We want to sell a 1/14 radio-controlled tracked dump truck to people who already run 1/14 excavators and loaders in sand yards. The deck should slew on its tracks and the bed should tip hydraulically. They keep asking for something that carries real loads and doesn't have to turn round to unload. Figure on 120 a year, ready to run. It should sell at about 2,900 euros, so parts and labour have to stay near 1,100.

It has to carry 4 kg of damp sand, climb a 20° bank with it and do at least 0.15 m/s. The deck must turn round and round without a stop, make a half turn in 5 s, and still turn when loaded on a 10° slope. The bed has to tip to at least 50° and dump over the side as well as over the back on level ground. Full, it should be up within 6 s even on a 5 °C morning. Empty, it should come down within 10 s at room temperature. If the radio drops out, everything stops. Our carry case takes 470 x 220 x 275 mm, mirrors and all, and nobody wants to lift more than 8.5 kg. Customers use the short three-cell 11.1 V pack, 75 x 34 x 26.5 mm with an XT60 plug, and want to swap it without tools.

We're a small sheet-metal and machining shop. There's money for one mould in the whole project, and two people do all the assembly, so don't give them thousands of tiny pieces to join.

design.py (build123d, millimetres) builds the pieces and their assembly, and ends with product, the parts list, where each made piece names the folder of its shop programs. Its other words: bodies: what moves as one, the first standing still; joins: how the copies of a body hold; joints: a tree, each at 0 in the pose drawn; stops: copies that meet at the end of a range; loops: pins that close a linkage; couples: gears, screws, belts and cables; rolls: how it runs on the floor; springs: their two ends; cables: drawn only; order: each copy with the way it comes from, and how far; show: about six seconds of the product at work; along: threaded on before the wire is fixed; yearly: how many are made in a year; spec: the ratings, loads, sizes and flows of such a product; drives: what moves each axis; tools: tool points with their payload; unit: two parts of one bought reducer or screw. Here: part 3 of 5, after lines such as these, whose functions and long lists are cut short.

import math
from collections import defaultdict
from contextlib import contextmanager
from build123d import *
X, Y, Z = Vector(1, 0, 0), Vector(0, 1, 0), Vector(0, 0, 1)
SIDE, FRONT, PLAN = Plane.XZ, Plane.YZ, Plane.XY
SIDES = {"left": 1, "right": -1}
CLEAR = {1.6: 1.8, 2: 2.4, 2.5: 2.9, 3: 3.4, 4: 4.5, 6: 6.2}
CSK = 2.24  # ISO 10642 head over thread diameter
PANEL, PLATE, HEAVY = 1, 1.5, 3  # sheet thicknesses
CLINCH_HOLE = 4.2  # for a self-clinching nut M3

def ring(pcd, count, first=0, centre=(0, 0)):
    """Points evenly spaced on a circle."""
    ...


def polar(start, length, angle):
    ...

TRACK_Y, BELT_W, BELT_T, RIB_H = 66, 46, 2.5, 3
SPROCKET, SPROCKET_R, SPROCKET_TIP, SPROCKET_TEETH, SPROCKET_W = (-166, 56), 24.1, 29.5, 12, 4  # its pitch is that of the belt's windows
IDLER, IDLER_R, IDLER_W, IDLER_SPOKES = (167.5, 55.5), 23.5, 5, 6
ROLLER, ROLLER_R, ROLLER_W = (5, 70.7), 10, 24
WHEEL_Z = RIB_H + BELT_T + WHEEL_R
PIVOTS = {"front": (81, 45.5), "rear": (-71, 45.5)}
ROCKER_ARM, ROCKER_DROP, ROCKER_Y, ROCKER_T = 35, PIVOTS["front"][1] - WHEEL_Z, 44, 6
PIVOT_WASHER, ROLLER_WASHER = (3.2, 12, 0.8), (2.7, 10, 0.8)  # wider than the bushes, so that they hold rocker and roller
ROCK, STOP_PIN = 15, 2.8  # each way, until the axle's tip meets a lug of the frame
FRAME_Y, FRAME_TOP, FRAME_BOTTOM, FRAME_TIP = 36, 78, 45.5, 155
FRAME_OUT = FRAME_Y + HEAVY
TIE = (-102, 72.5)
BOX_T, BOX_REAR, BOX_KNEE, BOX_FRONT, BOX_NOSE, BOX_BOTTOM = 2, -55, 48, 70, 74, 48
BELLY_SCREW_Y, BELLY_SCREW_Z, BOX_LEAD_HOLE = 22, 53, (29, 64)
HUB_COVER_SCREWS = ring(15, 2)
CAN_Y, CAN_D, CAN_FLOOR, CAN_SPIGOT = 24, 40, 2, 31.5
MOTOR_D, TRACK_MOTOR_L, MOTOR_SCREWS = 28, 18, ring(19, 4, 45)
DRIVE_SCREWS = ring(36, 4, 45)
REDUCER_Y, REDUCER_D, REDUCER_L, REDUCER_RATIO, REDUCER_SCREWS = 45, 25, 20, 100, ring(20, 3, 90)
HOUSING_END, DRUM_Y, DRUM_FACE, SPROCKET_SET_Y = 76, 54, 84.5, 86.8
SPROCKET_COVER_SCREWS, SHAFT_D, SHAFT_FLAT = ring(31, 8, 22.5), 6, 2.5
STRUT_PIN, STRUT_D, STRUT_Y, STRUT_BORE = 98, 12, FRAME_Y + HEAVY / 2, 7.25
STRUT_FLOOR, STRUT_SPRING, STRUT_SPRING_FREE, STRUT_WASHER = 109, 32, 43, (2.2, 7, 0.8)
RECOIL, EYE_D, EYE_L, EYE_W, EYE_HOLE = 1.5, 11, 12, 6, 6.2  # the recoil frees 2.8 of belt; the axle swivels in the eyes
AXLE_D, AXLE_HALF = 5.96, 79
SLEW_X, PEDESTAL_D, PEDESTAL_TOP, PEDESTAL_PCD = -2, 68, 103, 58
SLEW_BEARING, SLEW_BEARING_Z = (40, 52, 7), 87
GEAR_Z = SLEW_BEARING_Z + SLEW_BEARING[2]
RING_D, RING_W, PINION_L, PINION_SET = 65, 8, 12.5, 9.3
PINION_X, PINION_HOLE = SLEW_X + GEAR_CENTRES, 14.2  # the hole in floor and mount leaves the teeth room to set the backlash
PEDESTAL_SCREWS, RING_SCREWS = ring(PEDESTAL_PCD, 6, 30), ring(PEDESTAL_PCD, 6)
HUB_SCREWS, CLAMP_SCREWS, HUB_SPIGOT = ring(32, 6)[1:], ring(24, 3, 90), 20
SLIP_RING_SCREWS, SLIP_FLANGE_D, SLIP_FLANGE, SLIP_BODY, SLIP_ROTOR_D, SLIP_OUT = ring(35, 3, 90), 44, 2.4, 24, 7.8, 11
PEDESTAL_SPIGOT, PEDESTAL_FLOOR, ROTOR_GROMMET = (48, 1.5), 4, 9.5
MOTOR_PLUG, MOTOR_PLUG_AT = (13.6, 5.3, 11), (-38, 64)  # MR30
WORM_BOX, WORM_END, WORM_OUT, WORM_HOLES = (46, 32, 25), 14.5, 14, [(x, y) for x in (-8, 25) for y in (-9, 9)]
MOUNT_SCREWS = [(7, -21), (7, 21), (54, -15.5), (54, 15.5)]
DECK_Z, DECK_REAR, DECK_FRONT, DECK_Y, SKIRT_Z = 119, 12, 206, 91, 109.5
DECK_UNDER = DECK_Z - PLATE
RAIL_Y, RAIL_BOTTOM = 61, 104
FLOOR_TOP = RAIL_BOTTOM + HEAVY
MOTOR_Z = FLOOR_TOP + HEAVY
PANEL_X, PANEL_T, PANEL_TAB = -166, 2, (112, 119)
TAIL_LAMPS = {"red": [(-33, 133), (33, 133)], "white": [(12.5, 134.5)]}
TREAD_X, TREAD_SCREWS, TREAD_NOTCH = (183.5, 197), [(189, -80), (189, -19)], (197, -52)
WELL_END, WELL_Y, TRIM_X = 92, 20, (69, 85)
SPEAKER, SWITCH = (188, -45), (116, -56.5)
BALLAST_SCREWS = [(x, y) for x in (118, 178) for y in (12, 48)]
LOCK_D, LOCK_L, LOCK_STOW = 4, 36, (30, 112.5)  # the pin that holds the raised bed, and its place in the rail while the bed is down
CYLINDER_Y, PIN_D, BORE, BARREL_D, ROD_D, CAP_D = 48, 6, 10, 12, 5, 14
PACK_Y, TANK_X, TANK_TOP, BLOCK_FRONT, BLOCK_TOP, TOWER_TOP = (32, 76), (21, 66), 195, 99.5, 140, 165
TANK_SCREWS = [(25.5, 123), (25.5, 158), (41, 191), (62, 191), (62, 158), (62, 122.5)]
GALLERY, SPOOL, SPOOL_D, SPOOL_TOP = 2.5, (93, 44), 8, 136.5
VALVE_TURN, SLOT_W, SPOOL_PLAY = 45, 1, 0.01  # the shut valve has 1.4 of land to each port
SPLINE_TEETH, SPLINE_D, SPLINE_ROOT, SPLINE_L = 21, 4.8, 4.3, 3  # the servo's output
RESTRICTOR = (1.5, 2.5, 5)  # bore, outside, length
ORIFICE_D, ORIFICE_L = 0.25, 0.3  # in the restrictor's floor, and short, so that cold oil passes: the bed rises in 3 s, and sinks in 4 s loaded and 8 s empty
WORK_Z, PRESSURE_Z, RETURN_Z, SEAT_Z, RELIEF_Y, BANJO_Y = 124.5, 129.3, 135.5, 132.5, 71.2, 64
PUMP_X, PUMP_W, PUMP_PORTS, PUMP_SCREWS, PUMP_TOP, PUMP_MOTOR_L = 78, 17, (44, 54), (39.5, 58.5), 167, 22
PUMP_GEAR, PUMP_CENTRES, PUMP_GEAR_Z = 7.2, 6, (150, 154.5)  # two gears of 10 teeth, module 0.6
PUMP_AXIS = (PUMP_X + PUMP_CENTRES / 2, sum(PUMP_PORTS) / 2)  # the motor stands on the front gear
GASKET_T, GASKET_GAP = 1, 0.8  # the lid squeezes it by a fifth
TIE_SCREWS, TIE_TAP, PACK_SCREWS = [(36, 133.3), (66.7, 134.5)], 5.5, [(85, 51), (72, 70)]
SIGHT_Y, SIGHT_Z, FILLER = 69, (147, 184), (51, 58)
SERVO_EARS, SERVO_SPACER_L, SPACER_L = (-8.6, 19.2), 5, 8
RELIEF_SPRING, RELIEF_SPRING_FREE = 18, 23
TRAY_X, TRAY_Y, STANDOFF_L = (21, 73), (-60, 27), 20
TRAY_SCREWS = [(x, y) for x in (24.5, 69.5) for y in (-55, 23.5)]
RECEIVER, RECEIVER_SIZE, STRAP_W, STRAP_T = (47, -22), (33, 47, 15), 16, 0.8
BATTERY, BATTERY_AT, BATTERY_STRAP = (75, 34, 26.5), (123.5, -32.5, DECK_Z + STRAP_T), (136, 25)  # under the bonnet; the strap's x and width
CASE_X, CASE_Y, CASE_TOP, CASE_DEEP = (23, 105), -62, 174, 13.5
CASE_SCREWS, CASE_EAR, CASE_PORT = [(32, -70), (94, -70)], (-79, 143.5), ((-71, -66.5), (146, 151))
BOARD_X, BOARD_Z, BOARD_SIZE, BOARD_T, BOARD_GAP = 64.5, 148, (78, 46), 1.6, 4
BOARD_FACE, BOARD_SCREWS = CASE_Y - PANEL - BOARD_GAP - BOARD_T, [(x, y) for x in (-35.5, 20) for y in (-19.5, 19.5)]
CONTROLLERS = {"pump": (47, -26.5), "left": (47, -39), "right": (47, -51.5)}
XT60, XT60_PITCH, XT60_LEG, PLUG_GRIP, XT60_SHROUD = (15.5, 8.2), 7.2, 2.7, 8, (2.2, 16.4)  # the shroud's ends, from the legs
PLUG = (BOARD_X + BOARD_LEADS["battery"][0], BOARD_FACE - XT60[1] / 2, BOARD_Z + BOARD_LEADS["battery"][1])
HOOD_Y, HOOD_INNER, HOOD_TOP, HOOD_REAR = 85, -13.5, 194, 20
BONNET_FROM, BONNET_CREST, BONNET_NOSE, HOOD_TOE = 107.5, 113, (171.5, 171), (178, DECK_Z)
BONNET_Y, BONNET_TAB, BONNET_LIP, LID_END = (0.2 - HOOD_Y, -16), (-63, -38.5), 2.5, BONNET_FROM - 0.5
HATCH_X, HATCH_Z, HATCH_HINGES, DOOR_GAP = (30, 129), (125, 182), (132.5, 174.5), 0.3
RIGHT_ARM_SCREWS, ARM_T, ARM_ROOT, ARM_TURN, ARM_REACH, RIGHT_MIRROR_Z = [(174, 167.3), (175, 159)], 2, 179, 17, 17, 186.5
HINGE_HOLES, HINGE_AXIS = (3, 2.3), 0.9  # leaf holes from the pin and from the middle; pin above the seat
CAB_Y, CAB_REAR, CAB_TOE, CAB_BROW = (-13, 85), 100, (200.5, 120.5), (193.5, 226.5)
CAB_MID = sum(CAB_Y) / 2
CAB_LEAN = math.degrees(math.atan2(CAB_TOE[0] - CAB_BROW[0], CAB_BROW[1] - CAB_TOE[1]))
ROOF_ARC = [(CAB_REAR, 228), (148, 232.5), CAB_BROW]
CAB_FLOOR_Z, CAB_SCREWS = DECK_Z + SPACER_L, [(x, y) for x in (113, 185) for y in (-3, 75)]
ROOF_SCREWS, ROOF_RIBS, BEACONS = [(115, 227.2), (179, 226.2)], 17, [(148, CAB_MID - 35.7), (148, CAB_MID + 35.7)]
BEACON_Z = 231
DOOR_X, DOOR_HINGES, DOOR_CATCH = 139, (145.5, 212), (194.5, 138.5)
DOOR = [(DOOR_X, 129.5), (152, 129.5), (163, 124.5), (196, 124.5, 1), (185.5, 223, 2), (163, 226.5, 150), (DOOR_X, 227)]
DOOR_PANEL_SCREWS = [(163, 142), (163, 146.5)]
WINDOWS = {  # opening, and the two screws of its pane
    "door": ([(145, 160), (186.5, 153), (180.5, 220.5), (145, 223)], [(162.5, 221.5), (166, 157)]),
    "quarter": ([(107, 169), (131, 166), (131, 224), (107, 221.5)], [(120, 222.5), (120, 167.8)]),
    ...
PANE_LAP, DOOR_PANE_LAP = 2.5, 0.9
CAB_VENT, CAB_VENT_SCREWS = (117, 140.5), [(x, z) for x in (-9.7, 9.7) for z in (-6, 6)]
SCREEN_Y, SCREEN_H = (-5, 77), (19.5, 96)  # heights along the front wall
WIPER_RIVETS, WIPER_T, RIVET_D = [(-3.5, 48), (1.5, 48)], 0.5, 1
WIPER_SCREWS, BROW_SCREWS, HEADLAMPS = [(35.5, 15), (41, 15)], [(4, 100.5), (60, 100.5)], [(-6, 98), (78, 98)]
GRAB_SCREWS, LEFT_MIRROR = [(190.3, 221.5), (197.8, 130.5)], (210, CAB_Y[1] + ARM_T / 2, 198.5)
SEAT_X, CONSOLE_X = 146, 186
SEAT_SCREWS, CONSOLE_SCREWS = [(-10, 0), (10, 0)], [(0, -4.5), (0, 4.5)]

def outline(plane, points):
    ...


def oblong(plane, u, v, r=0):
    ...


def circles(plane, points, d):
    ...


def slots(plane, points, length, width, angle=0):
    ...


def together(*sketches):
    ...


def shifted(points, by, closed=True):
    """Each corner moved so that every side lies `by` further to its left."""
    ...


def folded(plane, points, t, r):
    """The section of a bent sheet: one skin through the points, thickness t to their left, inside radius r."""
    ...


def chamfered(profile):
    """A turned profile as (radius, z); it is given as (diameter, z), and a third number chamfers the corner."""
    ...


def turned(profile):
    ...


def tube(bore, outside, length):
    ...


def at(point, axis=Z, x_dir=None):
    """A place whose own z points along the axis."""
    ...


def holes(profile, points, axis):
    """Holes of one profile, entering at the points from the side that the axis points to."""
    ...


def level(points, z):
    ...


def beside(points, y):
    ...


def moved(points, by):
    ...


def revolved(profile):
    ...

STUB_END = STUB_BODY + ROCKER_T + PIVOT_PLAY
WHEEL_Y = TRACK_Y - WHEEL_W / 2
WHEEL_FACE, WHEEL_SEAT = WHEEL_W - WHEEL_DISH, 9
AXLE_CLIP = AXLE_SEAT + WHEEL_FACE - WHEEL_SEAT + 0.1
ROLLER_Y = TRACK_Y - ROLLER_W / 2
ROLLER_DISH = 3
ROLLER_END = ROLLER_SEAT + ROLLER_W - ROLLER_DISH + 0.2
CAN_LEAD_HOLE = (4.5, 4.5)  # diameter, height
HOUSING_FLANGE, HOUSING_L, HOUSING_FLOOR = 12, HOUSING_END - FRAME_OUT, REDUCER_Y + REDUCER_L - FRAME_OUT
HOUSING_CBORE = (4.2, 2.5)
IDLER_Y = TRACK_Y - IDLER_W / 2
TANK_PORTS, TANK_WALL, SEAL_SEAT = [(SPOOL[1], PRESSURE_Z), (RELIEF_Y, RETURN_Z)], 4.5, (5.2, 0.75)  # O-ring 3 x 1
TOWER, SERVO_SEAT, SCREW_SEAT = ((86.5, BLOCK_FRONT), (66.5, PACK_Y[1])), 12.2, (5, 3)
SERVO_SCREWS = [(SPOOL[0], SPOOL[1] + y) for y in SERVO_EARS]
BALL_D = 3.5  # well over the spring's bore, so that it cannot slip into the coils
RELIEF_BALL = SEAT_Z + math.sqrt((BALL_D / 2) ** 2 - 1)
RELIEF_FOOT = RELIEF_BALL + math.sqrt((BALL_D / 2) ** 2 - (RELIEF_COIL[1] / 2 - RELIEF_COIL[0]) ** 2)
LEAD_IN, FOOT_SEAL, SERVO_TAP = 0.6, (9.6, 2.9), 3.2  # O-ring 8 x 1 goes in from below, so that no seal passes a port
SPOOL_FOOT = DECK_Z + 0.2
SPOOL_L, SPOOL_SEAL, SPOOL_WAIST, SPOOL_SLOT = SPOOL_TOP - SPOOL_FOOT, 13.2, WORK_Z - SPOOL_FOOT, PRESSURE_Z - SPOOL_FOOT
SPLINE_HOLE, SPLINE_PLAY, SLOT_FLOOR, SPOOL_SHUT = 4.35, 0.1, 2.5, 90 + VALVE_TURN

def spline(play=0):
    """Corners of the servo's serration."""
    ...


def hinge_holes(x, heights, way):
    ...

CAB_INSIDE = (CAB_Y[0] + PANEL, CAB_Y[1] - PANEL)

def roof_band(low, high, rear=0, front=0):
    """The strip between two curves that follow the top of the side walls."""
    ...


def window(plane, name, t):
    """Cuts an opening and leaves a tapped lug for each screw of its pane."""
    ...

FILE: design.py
def make_cab_floor():
    front = CAB_TOE[0] - PANEL - (CAB_FLOOR_Z + PLATE - CAB_TOE[1]) * math.tan(math.radians(CAB_LEAN)) - 0.02
    with BuildPart() as floor:
        extrude(oblong(PLAN, (106, front), CAB_INSIDE), PLATE)
        extrude(oblong(PLAN, (BLOCK_FRONT, BLOCK_FRONT + 2 * BANJO_AT + 3.5), (BANJO_Y - UNION_END - 2, BANJO_Y + 5), 1), PLATE, mode=Mode.SUBTRACT)  # clears the hose union
        extrude(oblong(PLAN, (DOOR_X - 1, 197), (CAB_INSIDE[1] - 1, CAB_Y[1])), PLATE, mode=Mode.SUBTRACT)
        extrude(circles(PLAN, CAB_SCREWS, CLINCH_HOLE), PLATE, mode=Mode.SUBTRACT)
        extrude(circles(PLAN, moved(SEAT_SCREWS, (SEAT_X, CAB_MID)) + moved(CONSOLE_SCREWS, (CONSOLE_X, CAB_MID)), CLEAR[2]), PLATE, mode=Mode.SUBTRACT)
    return floor.part


def make_cab_door():
    with BuildPart() as door:
        extrude(outline(SIDE, shifted(DOOR, DOOR_GAP)), PANEL)
        window(SIDE, "door", PANEL)
        extrude(circles(SIDE, hinge_holes(DOOR_X, DOOR_HINGES, 1) + DOOR_PANEL_SCREWS, 1.6), PANEL, mode=Mode.SUBTRACT)
    return door.part


def make_door_panel():
    with BuildPart() as panel:
        extrude(outline(SIDE, [(144.5, 131.5), (152.5, 131.5), (163.5, 127, 3), (190, 127, 1), (188, 150, 1), (144.5, 157, 1)]), -PANEL)
        with BuildSketch(SIDE.offset(-PANEL)):
            with Locations((180.5, 136)):
                Ellipse(7, 5)
        extrude(amount=-1)
        extrude(oblong(SIDE.offset(-2 * PANEL), (176, 182), (133, 139), 1), 0.8, mode=Mode.SUBTRACT)  # grip
        extrude(circles(SIDE, DOOR_PANEL_SCREWS, CLEAR[1.6]), -PANEL, mode=Mode.SUBTRACT)
    return panel.part


def pane(name, plane=SIDE):
    corners, screws = WINDOWS[name]
    with BuildPart() as glass:
        extrude(outline(plane, [(*p, 2) for p in shifted(corners, -DOOR_PANE_LAP if name == "door" else -PANE_LAP)]), PANEL)
        extrude(circles(plane, screws, 5), PANEL)
        extrude(circles(plane, screws, CLEAR[2]), PANEL, mode=Mode.SUBTRACT)
    return glass.part


def make_door_pane():
    return pane("door")


def make_quarter_pane():
    return pane("quarter")


def make_side_rear_pane():
    return pane("side rear")


def make_side_front_pane():
    return pane("side front")


def make_rear_pane():
    return pane("rear", FRONT)


def make_windscreen():
    with BuildPart() as glass:
        extrude(oblong(FRONT, (SCREEN_Y[0] - 4, SCREEN_Y[1] + 3), (SCREEN_H[0] - 2.5, SCREEN_H[1] + 1), 1), -PANEL)
    return glass.part


def make_cab_vent():
    with BuildPart() as plate:
        extrude(oblong(SIDE, (-13, 13), (-9.5, 9.5), 1), 0.5)
        extrude(slots(SIDE, [(x, 1.4 * k) for x in (-3.7, 3.7) for k in range(-2, 4)], 5.6, 0.6), 0.5, mode=Mode.SUBTRACT)
        extrude(circles(SIDE, CAB_VENT_SCREWS, CLEAR[2]), 0.5, mode=Mode.SUBTRACT)
    return plate.part

def make_roof():
    width, rib = CAB_Y[1] - CAB_Y[0], 2.8
    across = lambda band, y, amount: extrude(Pos(0, y, 0) * band, amount, dir=Y)
    ribs = [CAB_Y[0] + (width - rib) * k / (ROOF_RIBS - 1) for k in range(ROOF_RIBS)]
    with BuildPart() as roof:
        across(roof_band(0.05, 1.25, 0.5, 6), CAB_Y[0], width)
        for y in ribs:
            across(roof_band(1, 2.4, -1.5, 4), y, rib)
        for x, z in ROOF_SCREWS:
            with BuildSketch() as lug:
                add(SIDE.to_local_coords(roof_band(-9, 0.6)))
                with Locations((x, z - 2.7)):
                    Rectangle(6, 10, align=(Align.CENTER, Align.MIN), mode=Mode.INTERSECT)
            for y in (CAB_INSIDE[0] + 0.1, CAB_INSIDE[1] - 6.1):
                across(SIDE * lug.sketch, y, 6)
        extrude(circles(SIDE, ROOF_SCREWS, 1.65), 2 * width, both=True, mode=Mode.SUBTRACT)
        extrude(slots(PLAN.offset(ROOF_ARC[1][1] + 1.4), BEACONS, 26, 17), 1.3, mode=Mode.SUBTRACT)
        extrude(circles(PLAN.offset(BEACON_Z), BEACONS, 8), 3.3)
        extrude(circles(PLAN.offset(BEACON_Z), BEACONS, 5.1), 5, mode=Mode.SUBTRACT)
        for y in ribs[1:4] + ribs[-4:-1]:  # guard bars over the beacons
            across(outline(SIDE, [(118, 232), (130, 235, 40), (148, 243, 16), (166, 235, 40), (180, 231), (160, 233.2), (148, 240.5, 9), (136, 233.2)]), y, rib)
    return roof.part


def make_headlamp():
    """A pod on the front wall, looking along z."""
    with BuildPart() as pod:
        extrude(oblong(PLAN, (-4, 4), (-4, 4), 1), 5.5)
        extrude(circles(PLAN, [(0, 0)], 4), 1.5, mode=Mode.SUBTRACT)
        extrude(circles(PLAN, [(0, 0)], 3.1), 5.5, mode=Mode.SUBTRACT)
        extrude(oblong(PLAN.offset(5.5), (-3, 3), (-3, 3), 0.6), -1.2, mode=Mode.SUBTRACT)
    return pod.part


def make_wiper():
    with BuildPart() as wiper:
        for foot, top in zip(WIPER_SCREWS, WIPER_RIVETS):
            run = Vector(top) - Vector(foot)
            extrude(slots(FRONT, [tuple(Vector(foot) + run / 2)[:2]], run.length, 1.4, math.degrees(math.atan2(run.Y, run.X))), WIPER_T)
        extrude(slots(FRONT, [(-1, 48)], 8.5, 3), WIPER_T)
        extrude(slots(FRONT, [(-3, 48)], 50, 1.4, 90), WIPER_T)
        extrude(circles(FRONT, WIPER_SCREWS, 4.4), WIPER_T)
        extrude(together(circles(FRONT, WIPER_SCREWS, CLEAR[2]), circles(FRONT, WIPER_RIVETS, RIVET_D)), WIPER_T, mode=Mode.SUBTRACT)
    return wiper.part


def make_grab_rail():
    (x0, z0), (x1, z1), (x, _, z) = *GRAB_SCREWS, LEFT_MIRROR
    with BuildPart() as rail:
        extrude(folded(SIDE, [(x1, z1 - 1), (208.5, z1 - 1), (201, z0 + 1), (x0, z0 + 1)], 2, 1), ARM_T, dir=-Y)
        extrude(folded(SIDE, [(x + 3, z + 2.1), (x + 3, z0), (199.5, z0), (200.3, z0 - 12)], 2, 3.5), ARM_T, dir=-Y)
        extrude(slots(SIDE, GRAB_SCREWS, 6.5, 4, 90), ARM_T)
        extrude(circles(SIDE, GRAB_SCREWS, CLEAR[1.6]), ARM_T, mode=Mode.SUBTRACT)
    return rail.part


def make_seat():
    with BuildPart() as seat:
        extrude(oblong(PLAN, (-15, 15), (-12, 12), 3), 22)
        extrude(oblong(PLAN, (-6, 6), (-9, 9), 2), 19, mode=Mode.SUBTRACT)
        extrude(outline(SIDE, [(-20, 21, 2), (24, 21, 3), (25, 31, 4), (-7, 29.5, 3), (-10, 46, 30), (-18, 66, 20), (-19.5, 78, 3), (-26.5, 78, 3), (-26, 50, 60)]), 18, both=True)
        extrude(outline(FRONT, [(-18, -1), (18, -1), (18, 58, 20), (11, 79, 5), (-11, 79, 5), (-18, 58, 20)]), 30, both=True, mode=Mode.INTERSECT)
        for s in (-1, 1):  # armrests with their joysticks
            extrude(outline(SIDE.offset(s * 19.5), [(-18, 41, 1), (14, 39.5, 1), (14, 45, 1.5), (-18, 45, 1)]), 3, both=True)
            extrude(circles(PLAN.offset(44), [(10, s * 19.5)], 2.6), 6)
        extrude(circles(PLAN, SEAT_SCREWS, 1.7), 7, mode=Mode.SUBTRACT)
    return seat.part


def make_console():
    """Steering column and wheel."""
    wheel = Plane((-10, 0, 53), x_dir=(1, 0, 0.3), z_dir=(-0.3, 0, 1))
    with BuildPart() as console:
        extrude(outline(SIDE, [(-5, 0), (9, 0), (9, 26, 45), (-5, 49, 3), (-15, 45, 3), (-5, 24, 25)]), 8, both=True)
        for z in (11, 15, 19):  # gaiter
            extrude(oblong(PLAN.offset(z), (-5.8, 9.7), (-8.7, 8.7), 1.5), 2)
        extrude(circles(wheel, [(0, 0)], 4.5), -8)
        extrude(circles(wheel.offset(-1), [(0, 0)], 7), 2)
        with Locations(wheel):
            Torus(12, 1.2)
        for point in ring(12, 3):
            extrude(slots(wheel.offset(-0.6), [point], 12, 1.8, math.degrees(math.atan2(point[1], point[0]))), 1.2)
        extrude(circles(SIDE, [(-8, 42)], 2.2), 15, both=True)  # stalks
        extrude(circles(PLAN, CONSOLE_SCREWS, 1.7), 7, mode=Mode.SUBTRACT)
    return console.part


# Standard parts
KEY = {1.6: 0.9, 2: 1.3, 2.5: 1.5, 3: 2, 4: 2.5}  # sockets of button and countersunk heads
BUTTON = {1.6: (2.9, 0.8), 2: (3.5, 1.1), 2.5: (4.7, 1.4), 3: (5.7, 1.65)}
CAP = {2: (3.8, 1.5), 2.5: (4.5, 2), 3: (5.5, 2.5)}


def hexagon(z, flats):
    with BuildSketch(PLAN.offset(z)) as sketch:
        RegularPolygon(flats / 2, 6, major_radius=False)
    return sketch.sketch


def shank(d, length):
    return [(0, -length), (d, -length, 0.1 * d), (d, 0)]


def socket_screw(profile, key, deep):
    with BuildPart() as screw:
        revolve(turned(profile), Axis.Z)
        extrude(hexagon(profile[-1][1], key), -deep, mode=Mode.SUBTRACT)
    return screw.part


def button_screw(d, length):
    head, high = BUTTON[d]
    with BuildPart() as screw:
        with BuildSketch(SIDE):
            with BuildLine():
                Polyline((0.28 * head, high), (0, high), *chamfered(shank(d, length)), (head / 2, 0), (head / 2, 0.2 * high))
                ThreePointArc((head / 2, 0.2 * high), (0.41 * head, 0.68 * high), (0.28 * head, high))
            make_face()
        revolve(axis=Axis.Z)
        extrude(hexagon(high, KEY[d]), -0.7 * high, mode=Mode.SUBTRACT)
    return screw.part


def cap_screw(d, length):
    return socket_screw(shank(d, length) + [(CAP[d][0], 0), (CAP[d][0], d, 0.1 * d), (0, d)], CAP[d][1], 0.55 * d)


def flat_screw(d, length):
    return socket_screw(shank(d, length)[:2] + [(d, (d - CSK * d) / 2), (CSK * d, 0), (0, 0)], KEY[d], 0.45 * d)


def set_screw(d, length):
    return socket_screw(shank(d, length) + [(0, 0)], d / 2, 0.4 * d)


def make_tapping_screw():
    with BuildPart() as screw:
        revolve(turned([(0, -6.5), (0.4, -6.5), (2.2, -4.7), (2.2, 0), (4.2, 0), (4.2, 1.8, 0.7), (0, 1.8)]), Axis.Z)
        for angle in (0, 90):
            extrude(slots(PLAN.offset(1.8), [(0, 0)], 2.2, 0.5, angle), -1, mode=Mode.SUBTRACT)
    return screw.part


def nut(d, flats, high):
    with BuildPart() as part:
        extrude(hexagon(0, flats), high)
        extrude(circles(PLAN, [(0, 0)], d), high, mode=Mode.SUBTRACT)
    return part.part


def make_clinch_nut():
    return revolved([(3, -0.9), (CLINCH_HOLE, -0.9), (CLINCH_HOLE, 0), (6.3, 0), (6.3, 1.5), (3, 1.5)])


def sleeve(bore, outside, length):
    return revolved(tube(bore, outside, length))


def o_ring(bore, cord):
    with BuildPart() as seal:
        Torus((bore + cord) / 2, cord / 2)
    return seal.part


def make_ball():
    with BuildPart() as ball:
        Sphere(BALL_D / 2)
    return ball.part


def e_clip(groove, outside, t):
    """Open toward -x."""
    gap = [(0, 0.42 * groove), (-0.47 * groove, 0.42 * groove), (-0.57 * outside, 0.75 * groove)]
    with BuildPart() as clip:
        revolve(turned(tube(groove, outside, t)), Axis.Z)
        extrude(outline(PLAN, gap + [(x, -y) for x, y in gap[::-1]]), t, mode=Mode.SUBTRACT)
    return clip.part


def standoff(d, flats, length, stud):
    with BuildPart() as post:
        extrude(hexagon(0, flats), length)
        revolve(turned(shank(d, stud) + [(0, 0)]), Axis.Z)
        extrude(circles(PLAN.offset(length), [(0, 0)], d), -min(length - 0.8, 6), mode=Mode.SUBTRACT)
    return post.part


def make_oil_plug():
    with BuildPart() as plug:
        revolve(turned(shank(3, 3) + [(0, 0)]), Axis.Z)
        extrude(slots(PLAN, [(0, 0)], 4, 0.5), -0.8, mode=Mode.SUBTRACT)
    return plug.part


def make_rivet():
    head, high = 0.9 * RIVET_D, 0.6 * RIVET_D
    with BuildPart() as rivet:
        with BuildSketch(SIDE):
            with BuildLine():
                TangentArc((0, high), (head, 0), tangent=(1, 0))
                Polyline((head, 0), (RIVET_D / 2, 0), (RIVET_D / 2, -WIPER_T), (head, -WIPER_T))
                TangentArc((0, -WIPER_T - high), (head, -WIPER_T), tangent=(1, 0))
                Line((0, -WIPER_T - high), (0, high))
            make_face()
        revolve(axis=Axis.Z)
    return rivet.part


LED_LEGS = 1.25


def led_legs():
    return together(*[oblong(PLAN, (x - 0.25, x + 0.25), (-0.25, 0.25)) for x in (-LED_LEGS, LED_LEGS)])


def led(d, high):
    with BuildPart() as lamp:
        revolve(outline(SIDE, [(0, 0), (d / 2 + 0.4, 0), (d / 2 + 0.4, 1), (d / 2, 1), (d / 2, high, d / 2 - 0.05), (0, high)]), Axis.Z)
        extrude(led_legs(), -4)
    return lamp.part


def make_tail_lamp():
    with BuildPart() as lamp:
        extrude(oblong(PLAN, (-2.5, 2.5), (-2, 2)), PANEL_T + 0.6)
        extrude(oblong(PLAN, (-3, 3), (-2.5, 2.5)), -1)
        extrude(led_legs(), -4)
    return lamp.part


HINGE_H, LEAF_T = 7.5, 0.4


def hinge_leaf(way, knuckles):
    """The pin's axis is x, the seat is z = 0."""
    with BuildPart() as leaf:
        extrude(oblong(PLAN, (-HINGE_H / 2, HINGE_H / 2), sorted((way * 1, way * 4.7)), 0.3), LEAF_T)
        for low, high in knuckles:
            extrude(oblong(PLAN, (low, high), sorted((0, way * 1.2))), LEAF_T)
            extrude(circles(FRONT.offset(low), [(0, HINGE_AXIS)], 1.7), high - low)
        extrude(circles(FRONT, [(0, HINGE_AXIS)], 0.8 if way < 0 else 0.86), HINGE_H / 2, both=True, mode=Mode.ADD if way < 0 else Mode.SUBTRACT)
        extrude(circles(PLAN, [(s * HINGE_HOLES[1], way * HINGE_HOLES[0]) for s in (-1, 1)], 1.7), LEAF_T, mode=Mode.SUBTRACT)
    return leaf.part


def make_fixed_leaf():
    return hinge_leaf(-1, [(-HINGE_H / 2, -1.3), (1.3, HINGE_H / 2)])


def make_moving_leaf():
    return hinge_leaf(1, [(-1.25, 1.25)])


def band(plane, u, v, t, width):
    """A strap drawn shut round the oblong u by v."""
    with BuildPart() as strap:
        extrude(oblong(plane, (u[0] - t, u[1] + t), (v[0] - t, v[1] + t), t), width / 2, both=True)
        extrude(oblong(plane, u, v), width / 2, both=True, mode=Mode.SUBTRACT)
    return strap.part


def grommet(d, length):  # a push-in sleeve with one lip
    return revolved([(0.8 * d, -length), (d, -length), (d, 0), (d + 1.6, 0), (d + 1.6, 0.8, 0.3), (0.8 * d, 0.8)])


def make_edge_strip():
    with BuildPart() as strip:
        extrude(oblong(FRONT, (-3, 0.8), (-PLATE - 0.8, 0.8), 0.7), TRIM_X[1] - TRIM_X[0])
        extrude(oblong(FRONT, (-3, 0), (-PLATE, 0)), TRIM_X[1] - TRIM_X[0], mode=Mode.SUBTRACT)
    return strip.part


def make_cable_tie():
    return band(FRONT, (-HEAVY - 4, 0), (0.5, FRAME_TOP - TIE[1]), 1, 2.5)


# Bought drives
def make_track_stator():
    with BuildPart() as stator:
        revolve(turned([(3.1, 0), (26, 0, 0.5), (26, 3.6), (9, 3.6), (9, 5), (22, 5), (22, 14.5), (3.1, 14.5)]), Axis.Z)
        extrude(circles(PLAN, MOTOR_SCREWS, 3), 3.6, mode=Mode.SUBTRACT)
    return stator.part


def bell(length, shaft_out, shaft_from=0.5):
    with BuildPart() as rotor:
        revolve(turned([(0, shaft_from), (3, shaft_from), (3, length - 2.5), (22.5, length - 2.5), (22.5, 4), (MOTOR_D, 4), (MOTOR_D, length, 0.8), (3, length), (3, length + shaft_out), (0, length + shaft_out)]), Axis.Z)
        extrude(circles(PLAN.offset(length), ring(15, 6), 5), -2.5, mode=Mode.SUBTRACT)
    return rotor.part


def make_track_rotor():
    return bell(TRACK_MOTOR_L, 6)


def make_reducer_case():
    with BuildPart() as case:
        revolve(turned([(8, 0), (REDUCER_D, 0, 0.3), (REDUCER_D, REDUCER_L, 0.3), (6.1, REDUCER_L), (6.1, REDUCER_L - 4), (16, REDUCER_L - 4), (16, 1), (8, 1)]), Axis.Z)
        extrude(circles(PLAN.offset(REDUCER_L), REDUCER_SCREWS, 2), -4.5, mode=Mode.SUBTRACT)
    return case.part


def make_reducer_sun():
    return sleeve(3, 6, 5)


def make_reducer_output():
    end = SPROCKET_SET_Y + 2.2 - REDUCER_Y
    with BuildPart() as output:
        revolve(turned([(0, 5.5), (6.4, 5.5), (6.4, 1.1), (15.8, 1.1), (15.8, REDUCER_L - 4.05), (SHAFT_D, REDUCER_L - 4.05), (SHAFT_D, end, 0.4), (0, end)]), Axis.Z)
        extrude(oblong(PLAN.offset(end), (SHAFT_FLAT, 4), (-3, 3)), -13, mode=Mode.SUBTRACT)
    return output.part


def make_slew_outer_ring():
    return revolved([(47.8, 0), (52, 0, 0.3), (52, 7, 0.3), (47.8, 7), (47.8, 4.5), (44.3, 4.5), (44.3, 2.5), (47.8, 2.5)])


def make_slew_inner_ring():
    return revolved([(40, 0, 0.3), (44.2, 0), (44.2, 7), (40, 7, 0.3)])


def make_worm_gearbox():
    """Gearbox and motor can; the shaft stands on z."""
    back, axis = WORM_END - WORM_BOX[0], -WORM_BOX[2] / 2
    with BuildPart() as box:
        extrude(oblong(PLAN, (back, WORM_END), (-WORM_BOX[1] / 2, WORM_BOX[1] / 2), 3), -WORM_BOX[2])
        extrude(circles(FRONT.offset(back), [(0, axis)], 24.4), -31)
        extrude(circles(FRONT.offset(back - 31), [(0, axis)], 9.8), -2.4)
        for y in (-8, 8):
            extrude(oblong(FRONT.offset(back - 31), (y - 0.25, y + 0.25), (axis - 1.4, axis + 1.4)), -8)
        extrude(circles(PLAN, [(0, 0)], 10), 0.8)
        extrude(circles(PLAN, [(0, 0)], 6.1), WORM_BOX[2], both=True, mode=Mode.SUBTRACT)
        extrude(circles(PLAN, [(-x, y) for x, y in WORM_HOLES], 3), -5, mode=Mode.SUBTRACT)
    return box.part


def make_worm_shaft():
    with BuildPart() as shaft:
        revolve(turned([(0, -WORM_BOX[2]), (6, -WORM_BOX[2], 0.4), (6, WORM_OUT, 0.4), (0, WORM_OUT)]), Axis.Z)
        extrude(oblong(PLAN.offset(WORM_OUT), (2.5, 4), (-3, 3)), -11, mode=Mode.SUBTRACT)
    return shaft.part


def make_slip_ring_body():
    with BuildPart() as body:
        revolve(turned([(0, -SLIP_BODY), (22, -SLIP_BODY, 0.5), (22, 0), (SLIP_FLANGE_D, 0), (SLIP_FLANGE_D, SLIP_FLANGE), (SLIP_ROTOR_D + 0.1, SLIP_FLANGE), (SLIP_ROTOR_D + 0.1, -10), (0, -10)]), Axis.Z)
        extrude(circles(PLAN, SLIP_RING_SCREWS, CLEAR[3]), SLIP_FLANGE, mode=Mode.SUBTRACT)
    return body.part


def make_slip_ring_rotor():
    return revolved([(0, -9.95), (SLIP_ROTOR_D, -9.95), (SLIP_ROTOR_D, SLIP_OUT, 0.5), (0, SLIP_OUT)])


SERVO_UP, SERVO_DOWN, SERVO_EAR_T, SERVO_BOSS = 6.8, 15.9, 2.5, 4


def make_servo_case():
    with BuildPart() as case:
        extrude(oblong(PLAN.offset(-SERVO_DOWN), (-16.7, 6.1), (-6.1, 6.1), 0.6), SERVO_UP + SERVO_DOWN)
        extrude(oblong(PLAN, (-21.45, 10.85), (-6.1, 6.1), 1), SERVO_EAR_T)
        extrude(together(circles(PLAN.offset(SERVO_UP), [(0, 0)], 11.6), circles(PLAN.offset(SERVO_UP), [(-6.6, 0)], 5.6)), SERVO_BOSS)
        extrude(circles(PLAN.offset(SERVO_UP + SERVO_BOSS), [(0, 0)], 4.9), -2, mode=Mode.SUBTRACT)
        extrude(circles(PLAN, [(-y, 0) for y in SERVO_EARS], 2.1), SERVO_EAR_T, mode=Mode.SUBTRACT)
    return case.part


def make_servo_output():
    with BuildPart() as output:
        extrude(circles(PLAN.offset(SERVO_UP + SERVO_BOSS), [(0, 0)], SPLINE_D), -2)
        extrude(outline(PLAN.offset(SERVO_UP + SERVO_BOSS), [polar((0, 0), math.hypot(x, y), math.degrees(math.atan2(y, x)) - SPOOL_SHUT - 90) for x, y in spline()]), SPLINE_L)
    return output.part


PUMP_SHAFT = PUMP_GEAR_Z[1] + 3 - PUMP_TOP  # down to the shaft seal


def make_pump():
    """Gear pump with the motor's stator on its flange."""
    foot = PLAN.offset(BLOCK_TOP)
    with BuildPart() as pump:
        extrude(oblong(foot, (PUMP_X - PUMP_W / 2, PUMP_X + PUMP_W / 2), (PUMP_SCREWS[0] - 3.5, PUMP_SCREWS[1] + 3.5), 2), PUMP_TOP - BLOCK_TOP)
        add(holes([(3.1, -2.5), (MOTOR_D, -2.5), (MOTOR_D, 0), (26, 0), (26, 3.6), (9, 3.6), (9, 5), (22, 5), (22, PUMP_MOTOR_L - 3.5), (3.1, PUMP_MOTOR_L - 3.5)], [(*PUMP_AXIS, PUMP_TOP)], Z))
        extrude(circles(foot, [(PUMP_X, y) for y in PUMP_SCREWS], 2.5), 8, mode=Mode.SUBTRACT)
        extrude(circles(foot, [(PUMP_X, y) for y in PUMP_PORTS], GALLERY), 12, mode=Mode.SUBTRACT)
        for length, width, angle in ((PUMP_GEAR + PUMP_CENTRES, PUMP_GEAR, 0), (PUMP_PORTS[1] - PUMP_PORTS[0] + 3, 3, 90)):  # room of the gears, and the ways to it
            extrude(slots(PLAN.offset(PUMP_GEAR_Z[0]), [(PUMP_X, PUMP_AXIS[1])], length, width, angle), PUMP_GEAR_Z[1] - PUMP_GEAR_Z[0], mode=Mode.SUBTRACT)
        extrude(circles(PLAN.offset(PUMP_TOP), [PUMP_AXIS], 3.1), PUMP_SHAFT - 0.1, mode=Mode.SUBTRACT)
    return pump.part


def make_pump_rotor():
    return bell(PUMP_MOTOR_L, 1, PUMP_SHAFT)


# Hose fittings, M5 to 4 mm hose
HOSE_D, HOSE_BORE, BANJO_AT, BANJO_STUD, HOSE_SEAT, UNION_END = 4, 2.5, 3.5, 4, 7, 12


def union(plane):
    """A hose outlet with its knurled nut."""
    extrude(circles(plane, [(0, 0)], 5), HOSE_SEAT)
    extrude(circles(plane.offset(HOSE_SEAT - 1), [(0, 0)], 6.5), UNION_END - HOSE_SEAT + 1)
    extrude(circles(plane.offset(HOSE_SEAT), [(0, 0)], HOSE_D), UNION_END - HOSE_SEAT, mode=Mode.SUBTRACT)


def make_banjo():
    outlet = Plane((0, 0, BANJO_AT), x_dir=Y, z_dir=X)
    with BuildPart() as banjo:
        revolve(turned(shank(5, BANJO_STUD) + [(8, 0), (8, 2 * BANJO_AT), (0, 2 * BANJO_AT)]), Axis.Z)
        extrude(hexagon(2 * BANJO_AT, 7), 2.2)
        extrude(slots(PLAN.offset(2 * BANJO_AT + 2.2), [(0, 0)], 9, 0.8, 30), -1, mode=Mode.SUBTRACT)
        union(outlet)
        extrude(circles(outlet, [(0, 0)], HOSE_BORE), HOSE_SEAT, mode=Mode.SUBTRACT)
        extrude(circles(PLAN.offset(-BANJO_STUD), [(0, 0)], 3), BANJO_STUD + BANJO_AT + 1.5, mode=Mode.SUBTRACT)
    return banjo.part


def make_hose_tee():
    ways = [Plane(z_dir=way, origin=(0, 0, 0)) for way in (X, Y, -Y)]
    with BuildPart() as tee:
        Box(6, 6, 6)
        for way in ways:
            union(way)
        extrude(circles(SIDE, [(0, 0)], HOSE_BORE), HOSE_SEAT, both=True, mode=Mode.SUBTRACT)
        extrude(circles(FRONT, [(0, 0)], RESTRICTOR[1]), HOSE_SEAT, mode=Mode.SUBTRACT)
    return tee.part


def make_restrictor():
    with BuildPart() as restrictor:
        revolve(turned(tube(*RESTRICTOR)), Axis.Z)
        revolve(turned(tube(ORIFICE_D, RESTRICTOR[1], ORIFICE_L)), Axis.Z)
    return restrictor.part


TEE_Y = -12
CROSS_HOSES = {side: CYLINDER_Y - s * TEE_Y - 2 * HOSE_SEAT for side, s in SIDES.items()}


def make_filler_plug():
    with BuildPart() as plug:
        revolve(turned(shank(5, 5) + [(8, 0), (8, 1), (0, 1)]), Axis.Z)
        extrude(hexagon(1, 7), 3)
        extrude(circles(PLAN, [(0, 0)], 0.8), 5, both=True, mode=Mode.SUBTRACT)
    return plug.part


# Bought electrics
ESC = (30, 12, 6)


def brick(size, r):
    with BuildPart() as block:
        extrude(oblong(PLAN, (-size[0] / 2, size[0] / 2), (-size[1] / 2, size[1] / 2), r), size[2])
    return block.part


def make_receiver_strap():
    return band(SIDE, (-RECEIVER_SIZE[0] / 2, RECEIVER_SIZE[0] / 2), (-PLATE, RECEIVER_SIZE[2]), STRAP_T, STRAP_W)


def make_battery_strap():
    return band(FRONT, (-BATTERY[1] / 2, BATTERY[1] / 2), (0, BATTERY[2]), STRAP_T, BATTERY_STRAP[1])


def make_speaker():
    return revolved([(0, -5), (13.5, -5), (13.5, -2.6), (22, -2.6), (28, -0.6), (28, 0), (24, 0), (12, -1.5), (0, -1)])


def make_switch():
    with BuildPart() as switch:
        extrude(oblong(PLAN, (-6.5, 6.5), (-4, 4)), -9)
        for x in (-2.8, 1.9):
            extrude(oblong(PLAN.offset(-9), (x, x + 0.9), (-1, 1)), -4)
        revolve(turned([(0, 0), (6, 0), (6, 8, 0.3), (2.7, 8), (3.2, 17.7, 0.8), (0, 17.7)]), Axis.Z)
    return switch.part


def mr30(z, less=0):
    wide, thick = MOTOR_PLUG[0] / 2 - less, MOTOR_PLUG[1] / 2 - less
    return outline(PLAN.offset(z), [(-wide, -thick), (wide, -thick, 1.5), (wide, thick, 1.5), (-wide, thick)])


def make_motor_socket():
    with BuildPart() as socket:
        extrude(mr30(0), MOTOR_PLUG[2])
        extrude(mr30(MOTOR_PLUG[2], 0.6), -6, mode=Mode.SUBTRACT)
    return socket.part


def make_motor_plug():
    with BuildPart() as plug:
        extrude(mr30(MOTOR_PLUG[2], 0.58), -5.8)
        extrude(mr30(MOTOR_PLUG[2]), 5)
    return plug.part


def xt60(z, less=0):
    wide, thick = (size / 2 - less for size in XT60)
    return outline(PLAN.offset(z), [(-wide, -thick), (wide, -thick, 2), (wide, thick, 2), (-wide, thick)])


def make_battery_socket():
    """It lies on the board, which is toward -y; its legs pass z = 0."""
    (back, mouth), pins = XT60_SHROUD, ring(XT60_PITCH, 2)
    with BuildPart() as socket:
        extrude(xt60(back), mouth - back)
        extrude(xt60(mouth, 0.8), -7, mode=Mode.SUBTRACT)
        extrude(circles(PLAN.offset(mouth - 1), pins, 3.5), -6)
        extrude(circles(PLAN.offset(back), pins, 3), -back - 1.5)
        extrude(circles(SIDE, pins, XT60_LEG - 0.2), XT60[1] / 2 + BOARD_T + 0.8)
    return socket.part


def make_battery_plug():
    mouth = XT60_SHROUD[1]
    with BuildPart() as plug:
        extrude(xt60(mouth, 0.85), -6.8)
        extrude(xt60(mouth), PLUG_GRIP)
        extrude(circles(PLAN.offset(mouth - 0.5), ring(XT60_PITCH, 2), 3.5), -7, mode=Mode.SUBTRACT)
    return plug.part


# Places of the copies, noted in the order in which they are put together
PLACES, BODIES, JOINS, JOINTS, STEPS = defaultdict(list), defaultdict(list), [], [], [[]]
HERE = Location()


def note(piece, body, place):
    PLACES[piece].append(place)
    BODIES[body].append(f"{piece}-{len(PLACES[piece])}")
    return BODIES[body][-1]


def step(copies, way=None, travel=30, **words):
    STEPS[-1].append({"put": copies, **({"from": [round(c, 5) for c in way], "travel": travel} if way else {}), **words})


def fit(piece, body, place, way=None, travel=30, **joins):
    """One copy, brought in along its own z unless a way is given; joins are given as kind=copy."""
    copy = note(piece, body, place)
    step([copy], way or place.z_axis.direction, travel)
    JOINS.extend([copy, other, kind] for kind, others in joins.items() for other in ([others] if isinstance(others, str) else others))
    return copy


def several(piece, body, points, axis, travel=25):
    copies = [note(piece, body, at(p, axis)) for p in points]
    step(copies, axis, travel)
    return copies


def nuts(piece, body, sheet, points, axis):
    """Nuts that stay on a sheet: plain steel nuts tacked on before painting, or clinch nuts pressed in."""
    copies = [note(piece, body, at(p, axis)) for p in points]
    step(copies, axis, 6)
    JOINS.extend([copy, sheet, "weld" if piece.startswith("Weld") else "press"] for copy in copies)


def unit(parts, place, way=None, travel=30):
    """The parts of one bought unit, each as (piece, body)."""
    copies = [note(piece, body, place) for piece, body in parts]
    step(copies, way or place.z_axis.direction, travel)
    return copies


def bearing(size, inner, outer, place, travel=30):
    return unit([(f"Bearing {size} inner ring", inner), (f"Bearing {size} outer ring", outer)], place, travel=travel)


@contextmanager
def group(name, way=None, travel=60, **words):
    STEPS.append([])
    yield
    steps = STEPS.pop()
    STEPS[-1].append({"group": name, "steps": steps})
    step(["@" + name], way, travel, **words)


def joint(name, kind, on, point, axis, **words):
    JOINTS.append({"name": name, "type": kind, "on": on, "moves": words.pop("moves", name), "at": list(point), "axis": list(axis), **words})
    return JOINTS[-1]["moves"]


def outward(s, point, y):
    """A place at (x, z), y from the centre plane on side s, whose own z points away from that plane."""
    return at((point[0], s * y, point[1]), Y * s)


def upright(s, y, t, point=(0, 0)):
    """The place of a side plate whose inner face is y from the centre plane."""
    return Pos(point[0], y + t if s > 0 else -y, point[1])


def on(place, points, z):
    return [(place * Pos(*p, z)).position for p in points]


def placed(piece, shape):
    return [place * shape for place in PLACES[piece]]


def fit_track_drive(side, s):
    sprocket, motor, way = joint(f"{side} sprocket", "hinge", "chassis", beside([SPROCKET], s * TRACK_Y)[0], Y), joint(f"{side} motor", "hinge", "chassis", beside([SPROCKET], s * FRAME_Y)[0], Y), Y * s
    here = lambda y: outward(s, SPROCKET, y)
    with group(f"{side} motor can", -way, 21):
        can = fit("Motor can", "chassis", here(CAN_Y))
        fit("Grommet 4.5", "chassis", here(CAN_Y) * at((CAN_D / 2, 0, CAN_LEAD_HOLE[1]), X), press=can)
        rotor = unit([("Track motor stator", "chassis"), ("Track motor rotor", motor)], here(CAN_Y + CAN_FLOOR))[1]
        several("Button screw M3x5", "chassis", on(here(CAN_Y), MOTOR_SCREWS, 0), -way)
    with group(f"{side} gear housing", way):
        housing = fit("Gear housing", "chassis", here(FRAME_OUT))
        _, sun, output = unit([("Reducer case", "chassis"), ("Reducer sun", motor), ("Reducer output", sprocket)], here(REDUCER_Y), -way, 60)
        several("Cap screw M2x12", "chassis", on(here(HOUSING_END), REDUCER_SCREWS, -HOUSING_CBORE[1]), way)
        for y in (HOUSING_END - 10, HOUSING_END - 5):
            inner, outer = bearing(686, sprocket, "chassis", here(y))
            JOINS.extend([[inner, output, "press"], [outer, housing, "press"]])
    JOINS.append([sun, rotor, "press"])
    several("Cap screw M2x20", "chassis", on(here(FRAME_OUT), DRIVE_SCREWS, HOUSING_FLANGE), way, 50)
    fit("Sprocket", sprocket, here(DRUM_Y), travel=40)
    fit("Set screw M3x5", sprocket, here(SPROCKET_SET_Y) * at((SHAFT_FLAT + 5, 0, 0), X))
    fit("Sprocket cover", sprocket, here(DRUM_FACE))
    several("Button screw M2x4", sprocket, on(here(DRUM_FACE), SPROCKET_COVER_SCREWS, 1), way)


def fit_bogie(side, s, end, frame):
    pivot, way, face = PIVOTS[end], Y * s, ROCKER_Y + ROCKER_T
    bogie = joint(f"{side} {end} bogie", "hinge", "chassis", beside([pivot], s * ROCKER_Y)[0], Y, range=[-ROCK, ROCK], lifted=True, holds_by="load")  # the ground rocks it, and the belt follows
    fit("Bogie stub", "chassis", outward(s, pivot, FRAME_OUT))
    fit("Thin nut M6", "chassis", at(beside([pivot], s * FRAME_Y)[0], -way), travel=15)
    fit("Pivot ring", "chassis", outward(s, pivot, FRAME_OUT), glue=frame)
    with group(bogie, way):
        rocker = fit("Rocker", bogie, upright(s, ROCKER_Y, ROCKER_T, pivot), way)
        fit("Bush 6x10x6", bogie, outward(s, pivot, ROCKER_Y), press=rocker)  # bushes and bearings have their nominal sizes, without the oversize that grips
        for name, x in (("rear", pivot[0] - ROCKER_ARM), ("front", pivot[0] + ROCKER_ARM)):
            here = lambda y: outward(s, (x, WHEEL_Z), y)
            wheel = joint(f"{bogie} {name} wheel", "hinge", bogie, here(TRACK_Y).position, Y)
            fit("Wheel axle", bogie, here(face))
            fit("Nut M4", bogie, at(here(ROCKER_Y).position, -way))
            with group(wheel, way, 35):
                hub = fit("Road wheel", wheel, here(WHEEL_Y))
                JOINS.append([bearing(684, bogie, wheel, here(WHEEL_Y + WHEEL_SEAT))[1], hub, "press"])
                fit("Wheel spacer", bogie, here(WHEEL_Y + WHEEL_SEAT + 4))
                JOINS.append([bearing(684, bogie, wheel, here(WHEEL_Y + WHEEL_FACE - 4))[1], hub, "press"])
            step([note("E-clip 3.2", bogie, here(face + AXLE_CLIP))], path=[[6, 0, 0], [0, 20 * s, 0]])
            fit("Hub cover", wheel, here(WHEEL_Y + WHEEL_FACE))
            several("Button screw M2x4", wheel, on(here(WHEEL_Y + WHEEL_FACE), HUB_COVER_SCREWS, 1.2), way)
    fit("Large washer M3", "chassis", outward(s, pivot, FRAME_OUT + STUB_END))
    fit("Button screw M3x5", "chassis", outward(s, pivot, FRAME_OUT + STUB_END + PIVOT_WASHER[2]))
    fit("Pivot cover", bogie, outward(s, pivot, face), glue=rocker)


def fit_top_roller(side, s):
    roller, here = joint(f"{side} roller", "hinge", "chassis", beside([ROLLER], s * TRACK_Y)[0], Y), lambda y: outward(s, ROLLER, y)
    fit("Roller stub", "chassis", here(FRAME_OUT))
    step([note("Nut M4", "chassis", at(here(FRAME_Y).position, -Y * s))], path=[[0, -8 * s, 0], [0, 0, -30]])
    with group(roller, Y * s):
        wheel = fit("Top roller", roller, here(ROLLER_Y))
        fit("Bush 5x9x5", roller, here(ROLLER_Y), -Y * s, press=wheel)
        fit("Bush 5x9x5", roller, here(ROLLER_Y + ROLLER_W - ROLLER_DISH - 5), press=wheel)
    fit("Large washer M2.5", "chassis", here(FRAME_OUT + ROLLER_END))
    fit("Button screw M2.5x5", "chassis", here(FRAME_OUT + ROLLER_END + ROLLER_WASHER[2]))

def fit_idlers():
    carriage = joint("tensioner", "slide", "chassis", beside([IDLER], 0)[0], X, range=[-RECOIL, 0])
    for side, s in SIDES.items():
        here = lambda x: at((x, s * STRUT_Y, IDLER[1]), X, Z)
        with group(f"{side} strut", X, 70):
            fit("Strut tube", "chassis", here(STRUT_PIN))
            fit("Strut spring", "chassis", here(STRUT_FLOOR), travel=50)
            with group(f"{side} adjuster", X):
                fit("Strut gland", "chassis", here(FRAME_TIP) * Rot(0, 0, 90))
                fit("Gland nut", "chassis", here(FRAME_TIP))
                fit("Strut rod", carriage, here(IDLER[0]) * Rot(0, 0, 90))
                fit("Large washer M2", carriage, here(STRUT_FLOOR + STRUT_SPRING), -X)
                fit("Cap screw M2x5", carriage, here(STRUT_FLOOR + STRUT_SPRING) * Rot(180, 0, 0))
        fit("Button screw M3x16", "chassis", outward(s, (STRUT_PIN, IDLER[1]), STRUT_Y + 5))
        fit("Lock nut M3", "chassis", at((STRUT_PIN, s * (STRUT_Y - 5), IDLER[1]), -Y * s))
    fit("Idler axle", carriage, outward(1, IDLER, 0), travel=170)
    for side, s in SIDES.items():
        idler, here = joint(f"{side} idler", "hinge", carriage, beside([IDLER], s * TRACK_Y)[0], Y), lambda y: outward(s, IDLER, y)
        fit("Inner sleeve", carriage, here(STRUT_Y + EYE_W / 2), travel=45)
        with group(idler, Y * s):
            wheel = fit("Idler", idler, here(IDLER_Y))
            JOINS.append([bearing(686, carriage, idler, here(IDLER_Y))[1], wheel, "glue"])
        fit("Outer sleeve", carriage, here(IDLER_Y + IDLER_W))
        fit("E-clip 4", carriage, here(AXLE_HALF), X, 10)


def motor_plug(s):
    return at((MOTOR_PLUG_AT[0], s * (FRAME_Y - MOTOR_PLUG[1] / 2), MOTOR_PLUG_AT[1]), X, Z)


def fit_undercarriage():
    box = fit("Centre box", "chassis", HERE)
    frames = {s: fit("Frame plate", "chassis", upright(s, FRAME_Y, HEAVY), Y * s, weld=box) for s in SIDES.values()}
    for s in SIDES.values():
        fit("Grommet 7", "chassis", at((BOX_REAR, s * BOX_LEAD_HOLE[0], BOX_LEAD_HOLE[1]), -X), press=box)
    fit_idlers()
    for side, s in SIDES.items():
        fit_track_drive(side, s)
        fit_top_roller(side, s)
        for end in PIVOTS:
            fit_bogie(side, s, end, frames[s])
        fit("Motor socket", "chassis", motor_plug(s), -Y * s, 10, glue=frames[s])
        tie = note("Cable tie", "chassis", Pos(TIE[0], s * FRAME_OUT, TIE[1]) * Rot(0, 0, 90 - 90 * s))
        step([tie], in_place="tied")
        JOINS.append([tie, frames[s], "tie"])
        step([note("Belt", "chassis", Pos(0, s * TRACK_Y, 0))], in_place="wound")  # an endless belt, rolled over the wheels with the glands screwed in


def fit_deck():
    axis, slew = lambda z: Pos(SLEW_X, 0, z), lambda points, z: level(moved(points, (SLEW_X, 0)), z)
    joint("slew", "hinge", "chassis", (SLEW_X, 0, GEAR_Z), Z, moves="deck")
    joint("pinion", "hinge", "deck", (PINION_X, 0, GEAR_Z), Z)
    floor = fit("Slew floor", "deck", Pos(0, 0, RAIL_BOTTOM))
    panel = fit("Lamp panel", "deck", Pos(PANEL_X, 0, 0))
    rails = [fit("Rail", "deck", upright(s, RAIL_Y, HEAVY), Y * s, weld=[floor, panel]) for s in SIDES.values()]
    with group("deck plate", Z, 30):
        deck = fit("Deck", "deck", HERE, weld=rails)
        nuts("Weld nut M3", "deck", deck, level(TRAY_SCREWS, DECK_UNDER), -Z)
    for s in SIDES.values():
        fit("Corner guard", "deck", Pos(DECK_FRONT, s * DECK_Y, DECK_Z) * Rot(0, 0, 45 * s - 45), X + Y * s, weld=deck)
    with group("slewing ring", -Z):
        fit("Pedestal", "chassis", axis(FRAME_TOP))
        with group("hub", Z):
            fit("Slew hub", "deck", axis(SLEW_BEARING_Z))
            unit([("Slew bearing outer ring", "chassis"), ("Slew bearing inner ring", "deck")], axis(SLEW_BEARING_Z), -Z)
            clamp = fit("Bearing clamp", "deck", axis(SLEW_BEARING_Z), -Z)
            several("Countersunk screw M2.5x6", "deck", slew(CLAMP_SCREWS, SLEW_BEARING_Z - BOX_T), -Z)
            grip = fit(f"Grommet {ROTOR_GROMMET}", "deck", at((SLEW_X, 0, SLEW_BEARING_Z - BOX_T), -Z), press=clamp)
        fit("Ring gear", "chassis", axis(GEAR_Z))
        several("Countersunk screw M2.5x14", "chassis", slew(RING_SCREWS, GEAR_Z + RING_W), Z)
        JOINS.append([unit([("Slip ring body", "chassis"), ("Slip ring rotor", "deck")], axis(FRAME_TOP), -Z)[1], grip, "press"])  # its upper leads are soldered to the controllers before tray and hood go on
        several("Button screw M3x6", "chassis", slew(SLIP_RING_SCREWS, FRAME_TOP), -Z)
    several("Countersunk screw M3x8", "deck", slew(HUB_SCREWS, FLOOR_TOP), Z)
    with group("slew drive", Z):
        unit([("Slew motor", "deck"), ("Slew motor shaft", "pinion")], at((PINION_X, 0, MOTOR_Z), -Z, -X))
        fit("Motor mount", "deck", Pos(0, 0, FLOOR_TOP), -Z)
        several("Countersunk screw M3x6", "deck", level(moved(WORM_HOLES, (PINION_X, 0)), FLOOR_TOP), -Z)
        fit("Pinion", "pinion", Pos(PINION_X, 0, MOTOR_Z - WORM_OUT - 0.3), -Z)
        fit("Set screw M3x3", "pinion", at((PINION_X - 5.5, 0, MOTOR_Z - WORM_OUT - 0.3 + PINION_SET), -X))
    several("Button screw M3x6", "deck", level(MOUNT_SCREWS, MOTOR_Z), Z)
    for colour, lamps in TAIL_LAMPS.items():
        for y, z in lamps:
            fit(f"Tail lamp, {colour}", "deck", at((PANEL_X + PANEL_T, y, z), -X), X, glue=panel)
    fit("Edge strip", "deck", Pos(TRIM_X[0], -WELL_Y, DECK_Z), Y, 4, glue=deck)
    fit("Tread plate", "deck", Pos(0, 0, DECK_Z))
    several("Button screw M2x3", "deck", level(TREAD_SCREWS, DECK_Z + PANEL), Z)
    fit("Speaker", "deck", Pos(*SPEAKER, DECK_UNDER), -Z, glue=deck)
    fit("Ballast", "deck", Pos(0, 0, DECK_UNDER), -Z)
    several("Button screw M3x6", "deck", level(BALLAST_SCREWS, DECK_Z), Z)
    fit("Grommet 5", "deck", outward(1, LOCK_STOW, RAIL_Y + HEAVY), travel=15, press=rails[0])
    return deck


def fit_power_pack():
    spool, seat, rear = joint("valve", "hinge", "deck", (*SPOOL, BLOCK_TOP), Z, range=[-VALVE_TURN, VALVE_TURN], moves="spool"), SEAL_SEAT[1] / 2, lambda z: at((TANK_X[1], SIGHT_Y, z), X, Z if z < SIGHT_Z[1] else -Z)
    joint("pump", "hinge", "deck", (*PUMP_AXIS, PUMP_TOP), Z)
    with group("power pack", Z, 90):
        fit("Valve block", "deck", HERE)
        several("Oil plug", "deck", [(BLOCK_FRONT, PUMP_PORTS[1], PRESSURE_Z)], X)  # plugs and relief screw go in with thread sealant
        for y, way in zip(PACK_Y, (-Y, Y)):
            several("Oil plug", "deck", [(SPOOL[0], y, z) for z in (WORK_Z, PRESSURE_Z)], way)
        fit("Relief ball", "deck", Pos(SPOOL[0], RELIEF_Y, RELIEF_BALL), travel=40)
        fit("Relief spring", "deck", Pos(SPOOL[0], RELIEF_Y, RELIEF_FOOT), travel=40)
        fit("Set screw M5x12", "deck", Pos(SPOOL[0], RELIEF_Y, RELIEF_FOOT + RELIEF_SPRING + 12))
        ears = BLOCK_TOP + SERVO_SPACER_L + SERVO_EAR_T
        several("Spacer M2x5", "deck", level(SERVO_SCREWS, BLOCK_TOP), Z)
        with group("spool", Z):  # it goes on the centred servo with its slot in view; the nearest tooth is within 9 degrees, and the valve is shut over 19 each way
            unit([("Servo case", "deck"), ("Servo output", spool)], at((*SPOOL, ears), -Z, -Y), Z)
            fit("Valve spool", spool, Pos(*SPOOL, SPOOL_FOOT) * Rot(0, 0, SPOOL_SHUT), -Z)
            step([note("O-ring 6x1", spool, Pos(*SPOOL, SPOOL_FOOT + SPOOL_SEAL))], in_place="opened")
        fit("O-ring 8x1", "deck", Pos(*SPOOL, DECK_Z + FOOT_SEAL[1] - 0.7), -Z)
        fit("Seal ring", "deck", Pos(*SPOOL, DECK_Z), -Z)
        several("Cap screw M2x10", "deck", level(SERVO_SCREWS, ears), Z)
        several("O-ring 3x1", "deck", [(PUMP_X, y, BLOCK_TOP - seat) for y in PUMP_PORTS], Z)
        unit([("Pump", "deck")], HERE, travel=50)
        fit("Pump rotor", "pump", Pos(*PUMP_AXIS, PUMP_TOP))
        several("Cap screw M2.5x25", "deck", [(PUMP_X, y, DECK_Z + SCREW_SEAT[1]) for y in PUMP_SCREWS], -Z, 35)
        several("O-ring 3x1", "deck", [(TANK_X[1] + seat, *p) for p in TANK_PORTS], -X)
        with group("tank", -X):
            fit("Oil tank", "deck", HERE)
            fit("Tank gasket", "deck", Pos(0, PACK_Y[0] + (GASKET_T - GASKET_GAP) / 2, 0), -Y)
            fit("Tank lid", "deck", Pos(0, PACK_Y[0] - GASKET_GAP, 0), -Y)
            several("Countersunk screw M2x8", "deck", beside(TANK_SCREWS, PACK_Y[0] - GASKET_GAP - HEAVY), -Y)
            fit("Filler plug", "deck", Pos(*FILLER, TANK_TOP))
            with group("sight gauge", X):
                sight = fit("Sight tube", "deck", Pos(TANK_X[1] + BANJO_AT, SIGHT_Y, SIGHT_Z[0] + HOSE_SEAT))
                for z, way in zip(SIGHT_Z, (-Z, Z)):
                    fit("Banjo", "deck", rear(z), way, crimp=sight)  # union nuts clamp all hoses, and can be undone
        several("Cap screw M2.5x35", "deck", [(BLOCK_FRONT - SCREW_SEAT[1], *p) for p in TIE_SCREWS], X, 45)
        fit("Banjo", "deck", at((BLOCK_FRONT, BANJO_Y, WORK_Z - 0.5), X, -Y))
    several("Pack screw, thread lock", "deck", level(PACK_SCREWS, DECK_UNDER), -Z)


SOCKET = at(PLUG, X, Z)


def fit_electrics(deck):
    tray, board = DECK_Z + STANDOFF_L, at((BOARD_X, CASE_Y - PANEL, BOARD_Z), -Y)
    for point in CONTROLLERS.values():
        fit("Speed controller", "deck", Pos(*point, DECK_Z), glue=deck)  # on foam tape
    fit("Main switch", "deck", Pos(*SWITCH, DECK_UNDER), -Z)
    fit("Thin nut M6x0.75", "deck", Pos(*SWITCH, DECK_Z))
    several("Standoff M3x20", "deck", level(TRAY_SCREWS, DECK_Z), Z)
    plate = fit("Receiver tray", "deck", Pos(0, 0, tray))
    several("Button screw M3x6", "deck", level(TRAY_SCREWS, tray + PLATE), Z)
    receiver, strap = fit("Receiver", "deck", Pos(*RECEIVER, tray + PLATE)), note("Receiver strap", "deck", Pos(*RECEIVER, tray + PLATE))
    step([strap], in_place="tied")
    JOINS.extend([[strap, receiver, "tie"], [strap, plate, "tie"]])
    with group("controller", Z):
        case = fit("Controller case", "deck", HERE)
        nuts("Weld nut M2", "deck", case, level(CASE_SCREWS, DECK_Z + PANEL), Z)
        several("Standoff M2x4", "deck", on(board, BOARD_SCREWS, 0), -Y)
        several("Nut M2", "deck", on(board, BOARD_SCREWS, -PANEL), Y)
        with group("board", path=[[-9, -1.3, 0], [0, -30, 0]], turn={"at": [CASE_X[1] - PANEL / 2, *PLUG[1:]], "axis": [0, 0, 1], "angle": 8}):  # socket first, then laid on its posts
            fit("Battery socket", "deck", SOCKET, -Y, solder=fit("Control board", "deck", board * Pos(0, 0, BOARD_GAP)))
        several("Button screw M2x4", "deck", on(board, BOARD_SCREWS, BOARD_GAP + BOARD_T), -Y)
    several("Button screw M2x5", "deck", level(CASE_SCREWS, DECK_UNDER), -Z)


def fit_battery(deck):
    """Without a tool, through the open bonnet: in tail first, then nose down."""
    battery, strap = note("Battery", "deck", Pos(BATTERY_AT)), note("Battery strap", "deck", Pos(BATTERY_STRAP[0], *BATTERY_AT[1:]))
    step([battery], (X + Z).normalized(), 100, turn={"at": [BATTERY_AT[0] - BATTERY[0] / 2, 0, BATTERY_AT[2] + BATTERY[2]], "axis": [0, -1, 0], "angle": 45})
    step([strap], in_place="tied")
    JOINS.extend([[strap, battery, "tie"], [strap, deck, "glue"]])
    plug = note("Battery plug", "deck", SOCKET)
    step([plug], path=[[15, 0, 0], [0, 0, 60]])
    JOINS.append([plug, "Battery socket-1", "press"])  # held by its sprung contacts, and pulled by hand
    fit("Bonnet", joint("bonnet", "slide", "deck", (BONNET_CREST, sum(BONNET_Y) / 2, HOOD_TOP), Z, range=[0, 40], loose=True, holds_by=["Magnet-3", "Bonnet-1"]), HERE)


def fit_hinges(door, s, x, y, heights):
    """Two hinges on a side wall; the door lies ahead of them."""
    for z in heights:
        place = at((x, s * y, z), Y * s, Z * s)
        unit([("Hinge, fixed leaf", "deck"), ("Hinge, moving leaf", door)], place)
    for body, way in (("deck", -1), (door, 1)):
        several("Button screw M1.6x2", body, beside(hinge_holes(x, heights, way), s * (y + LEAF_T)), Y * s)
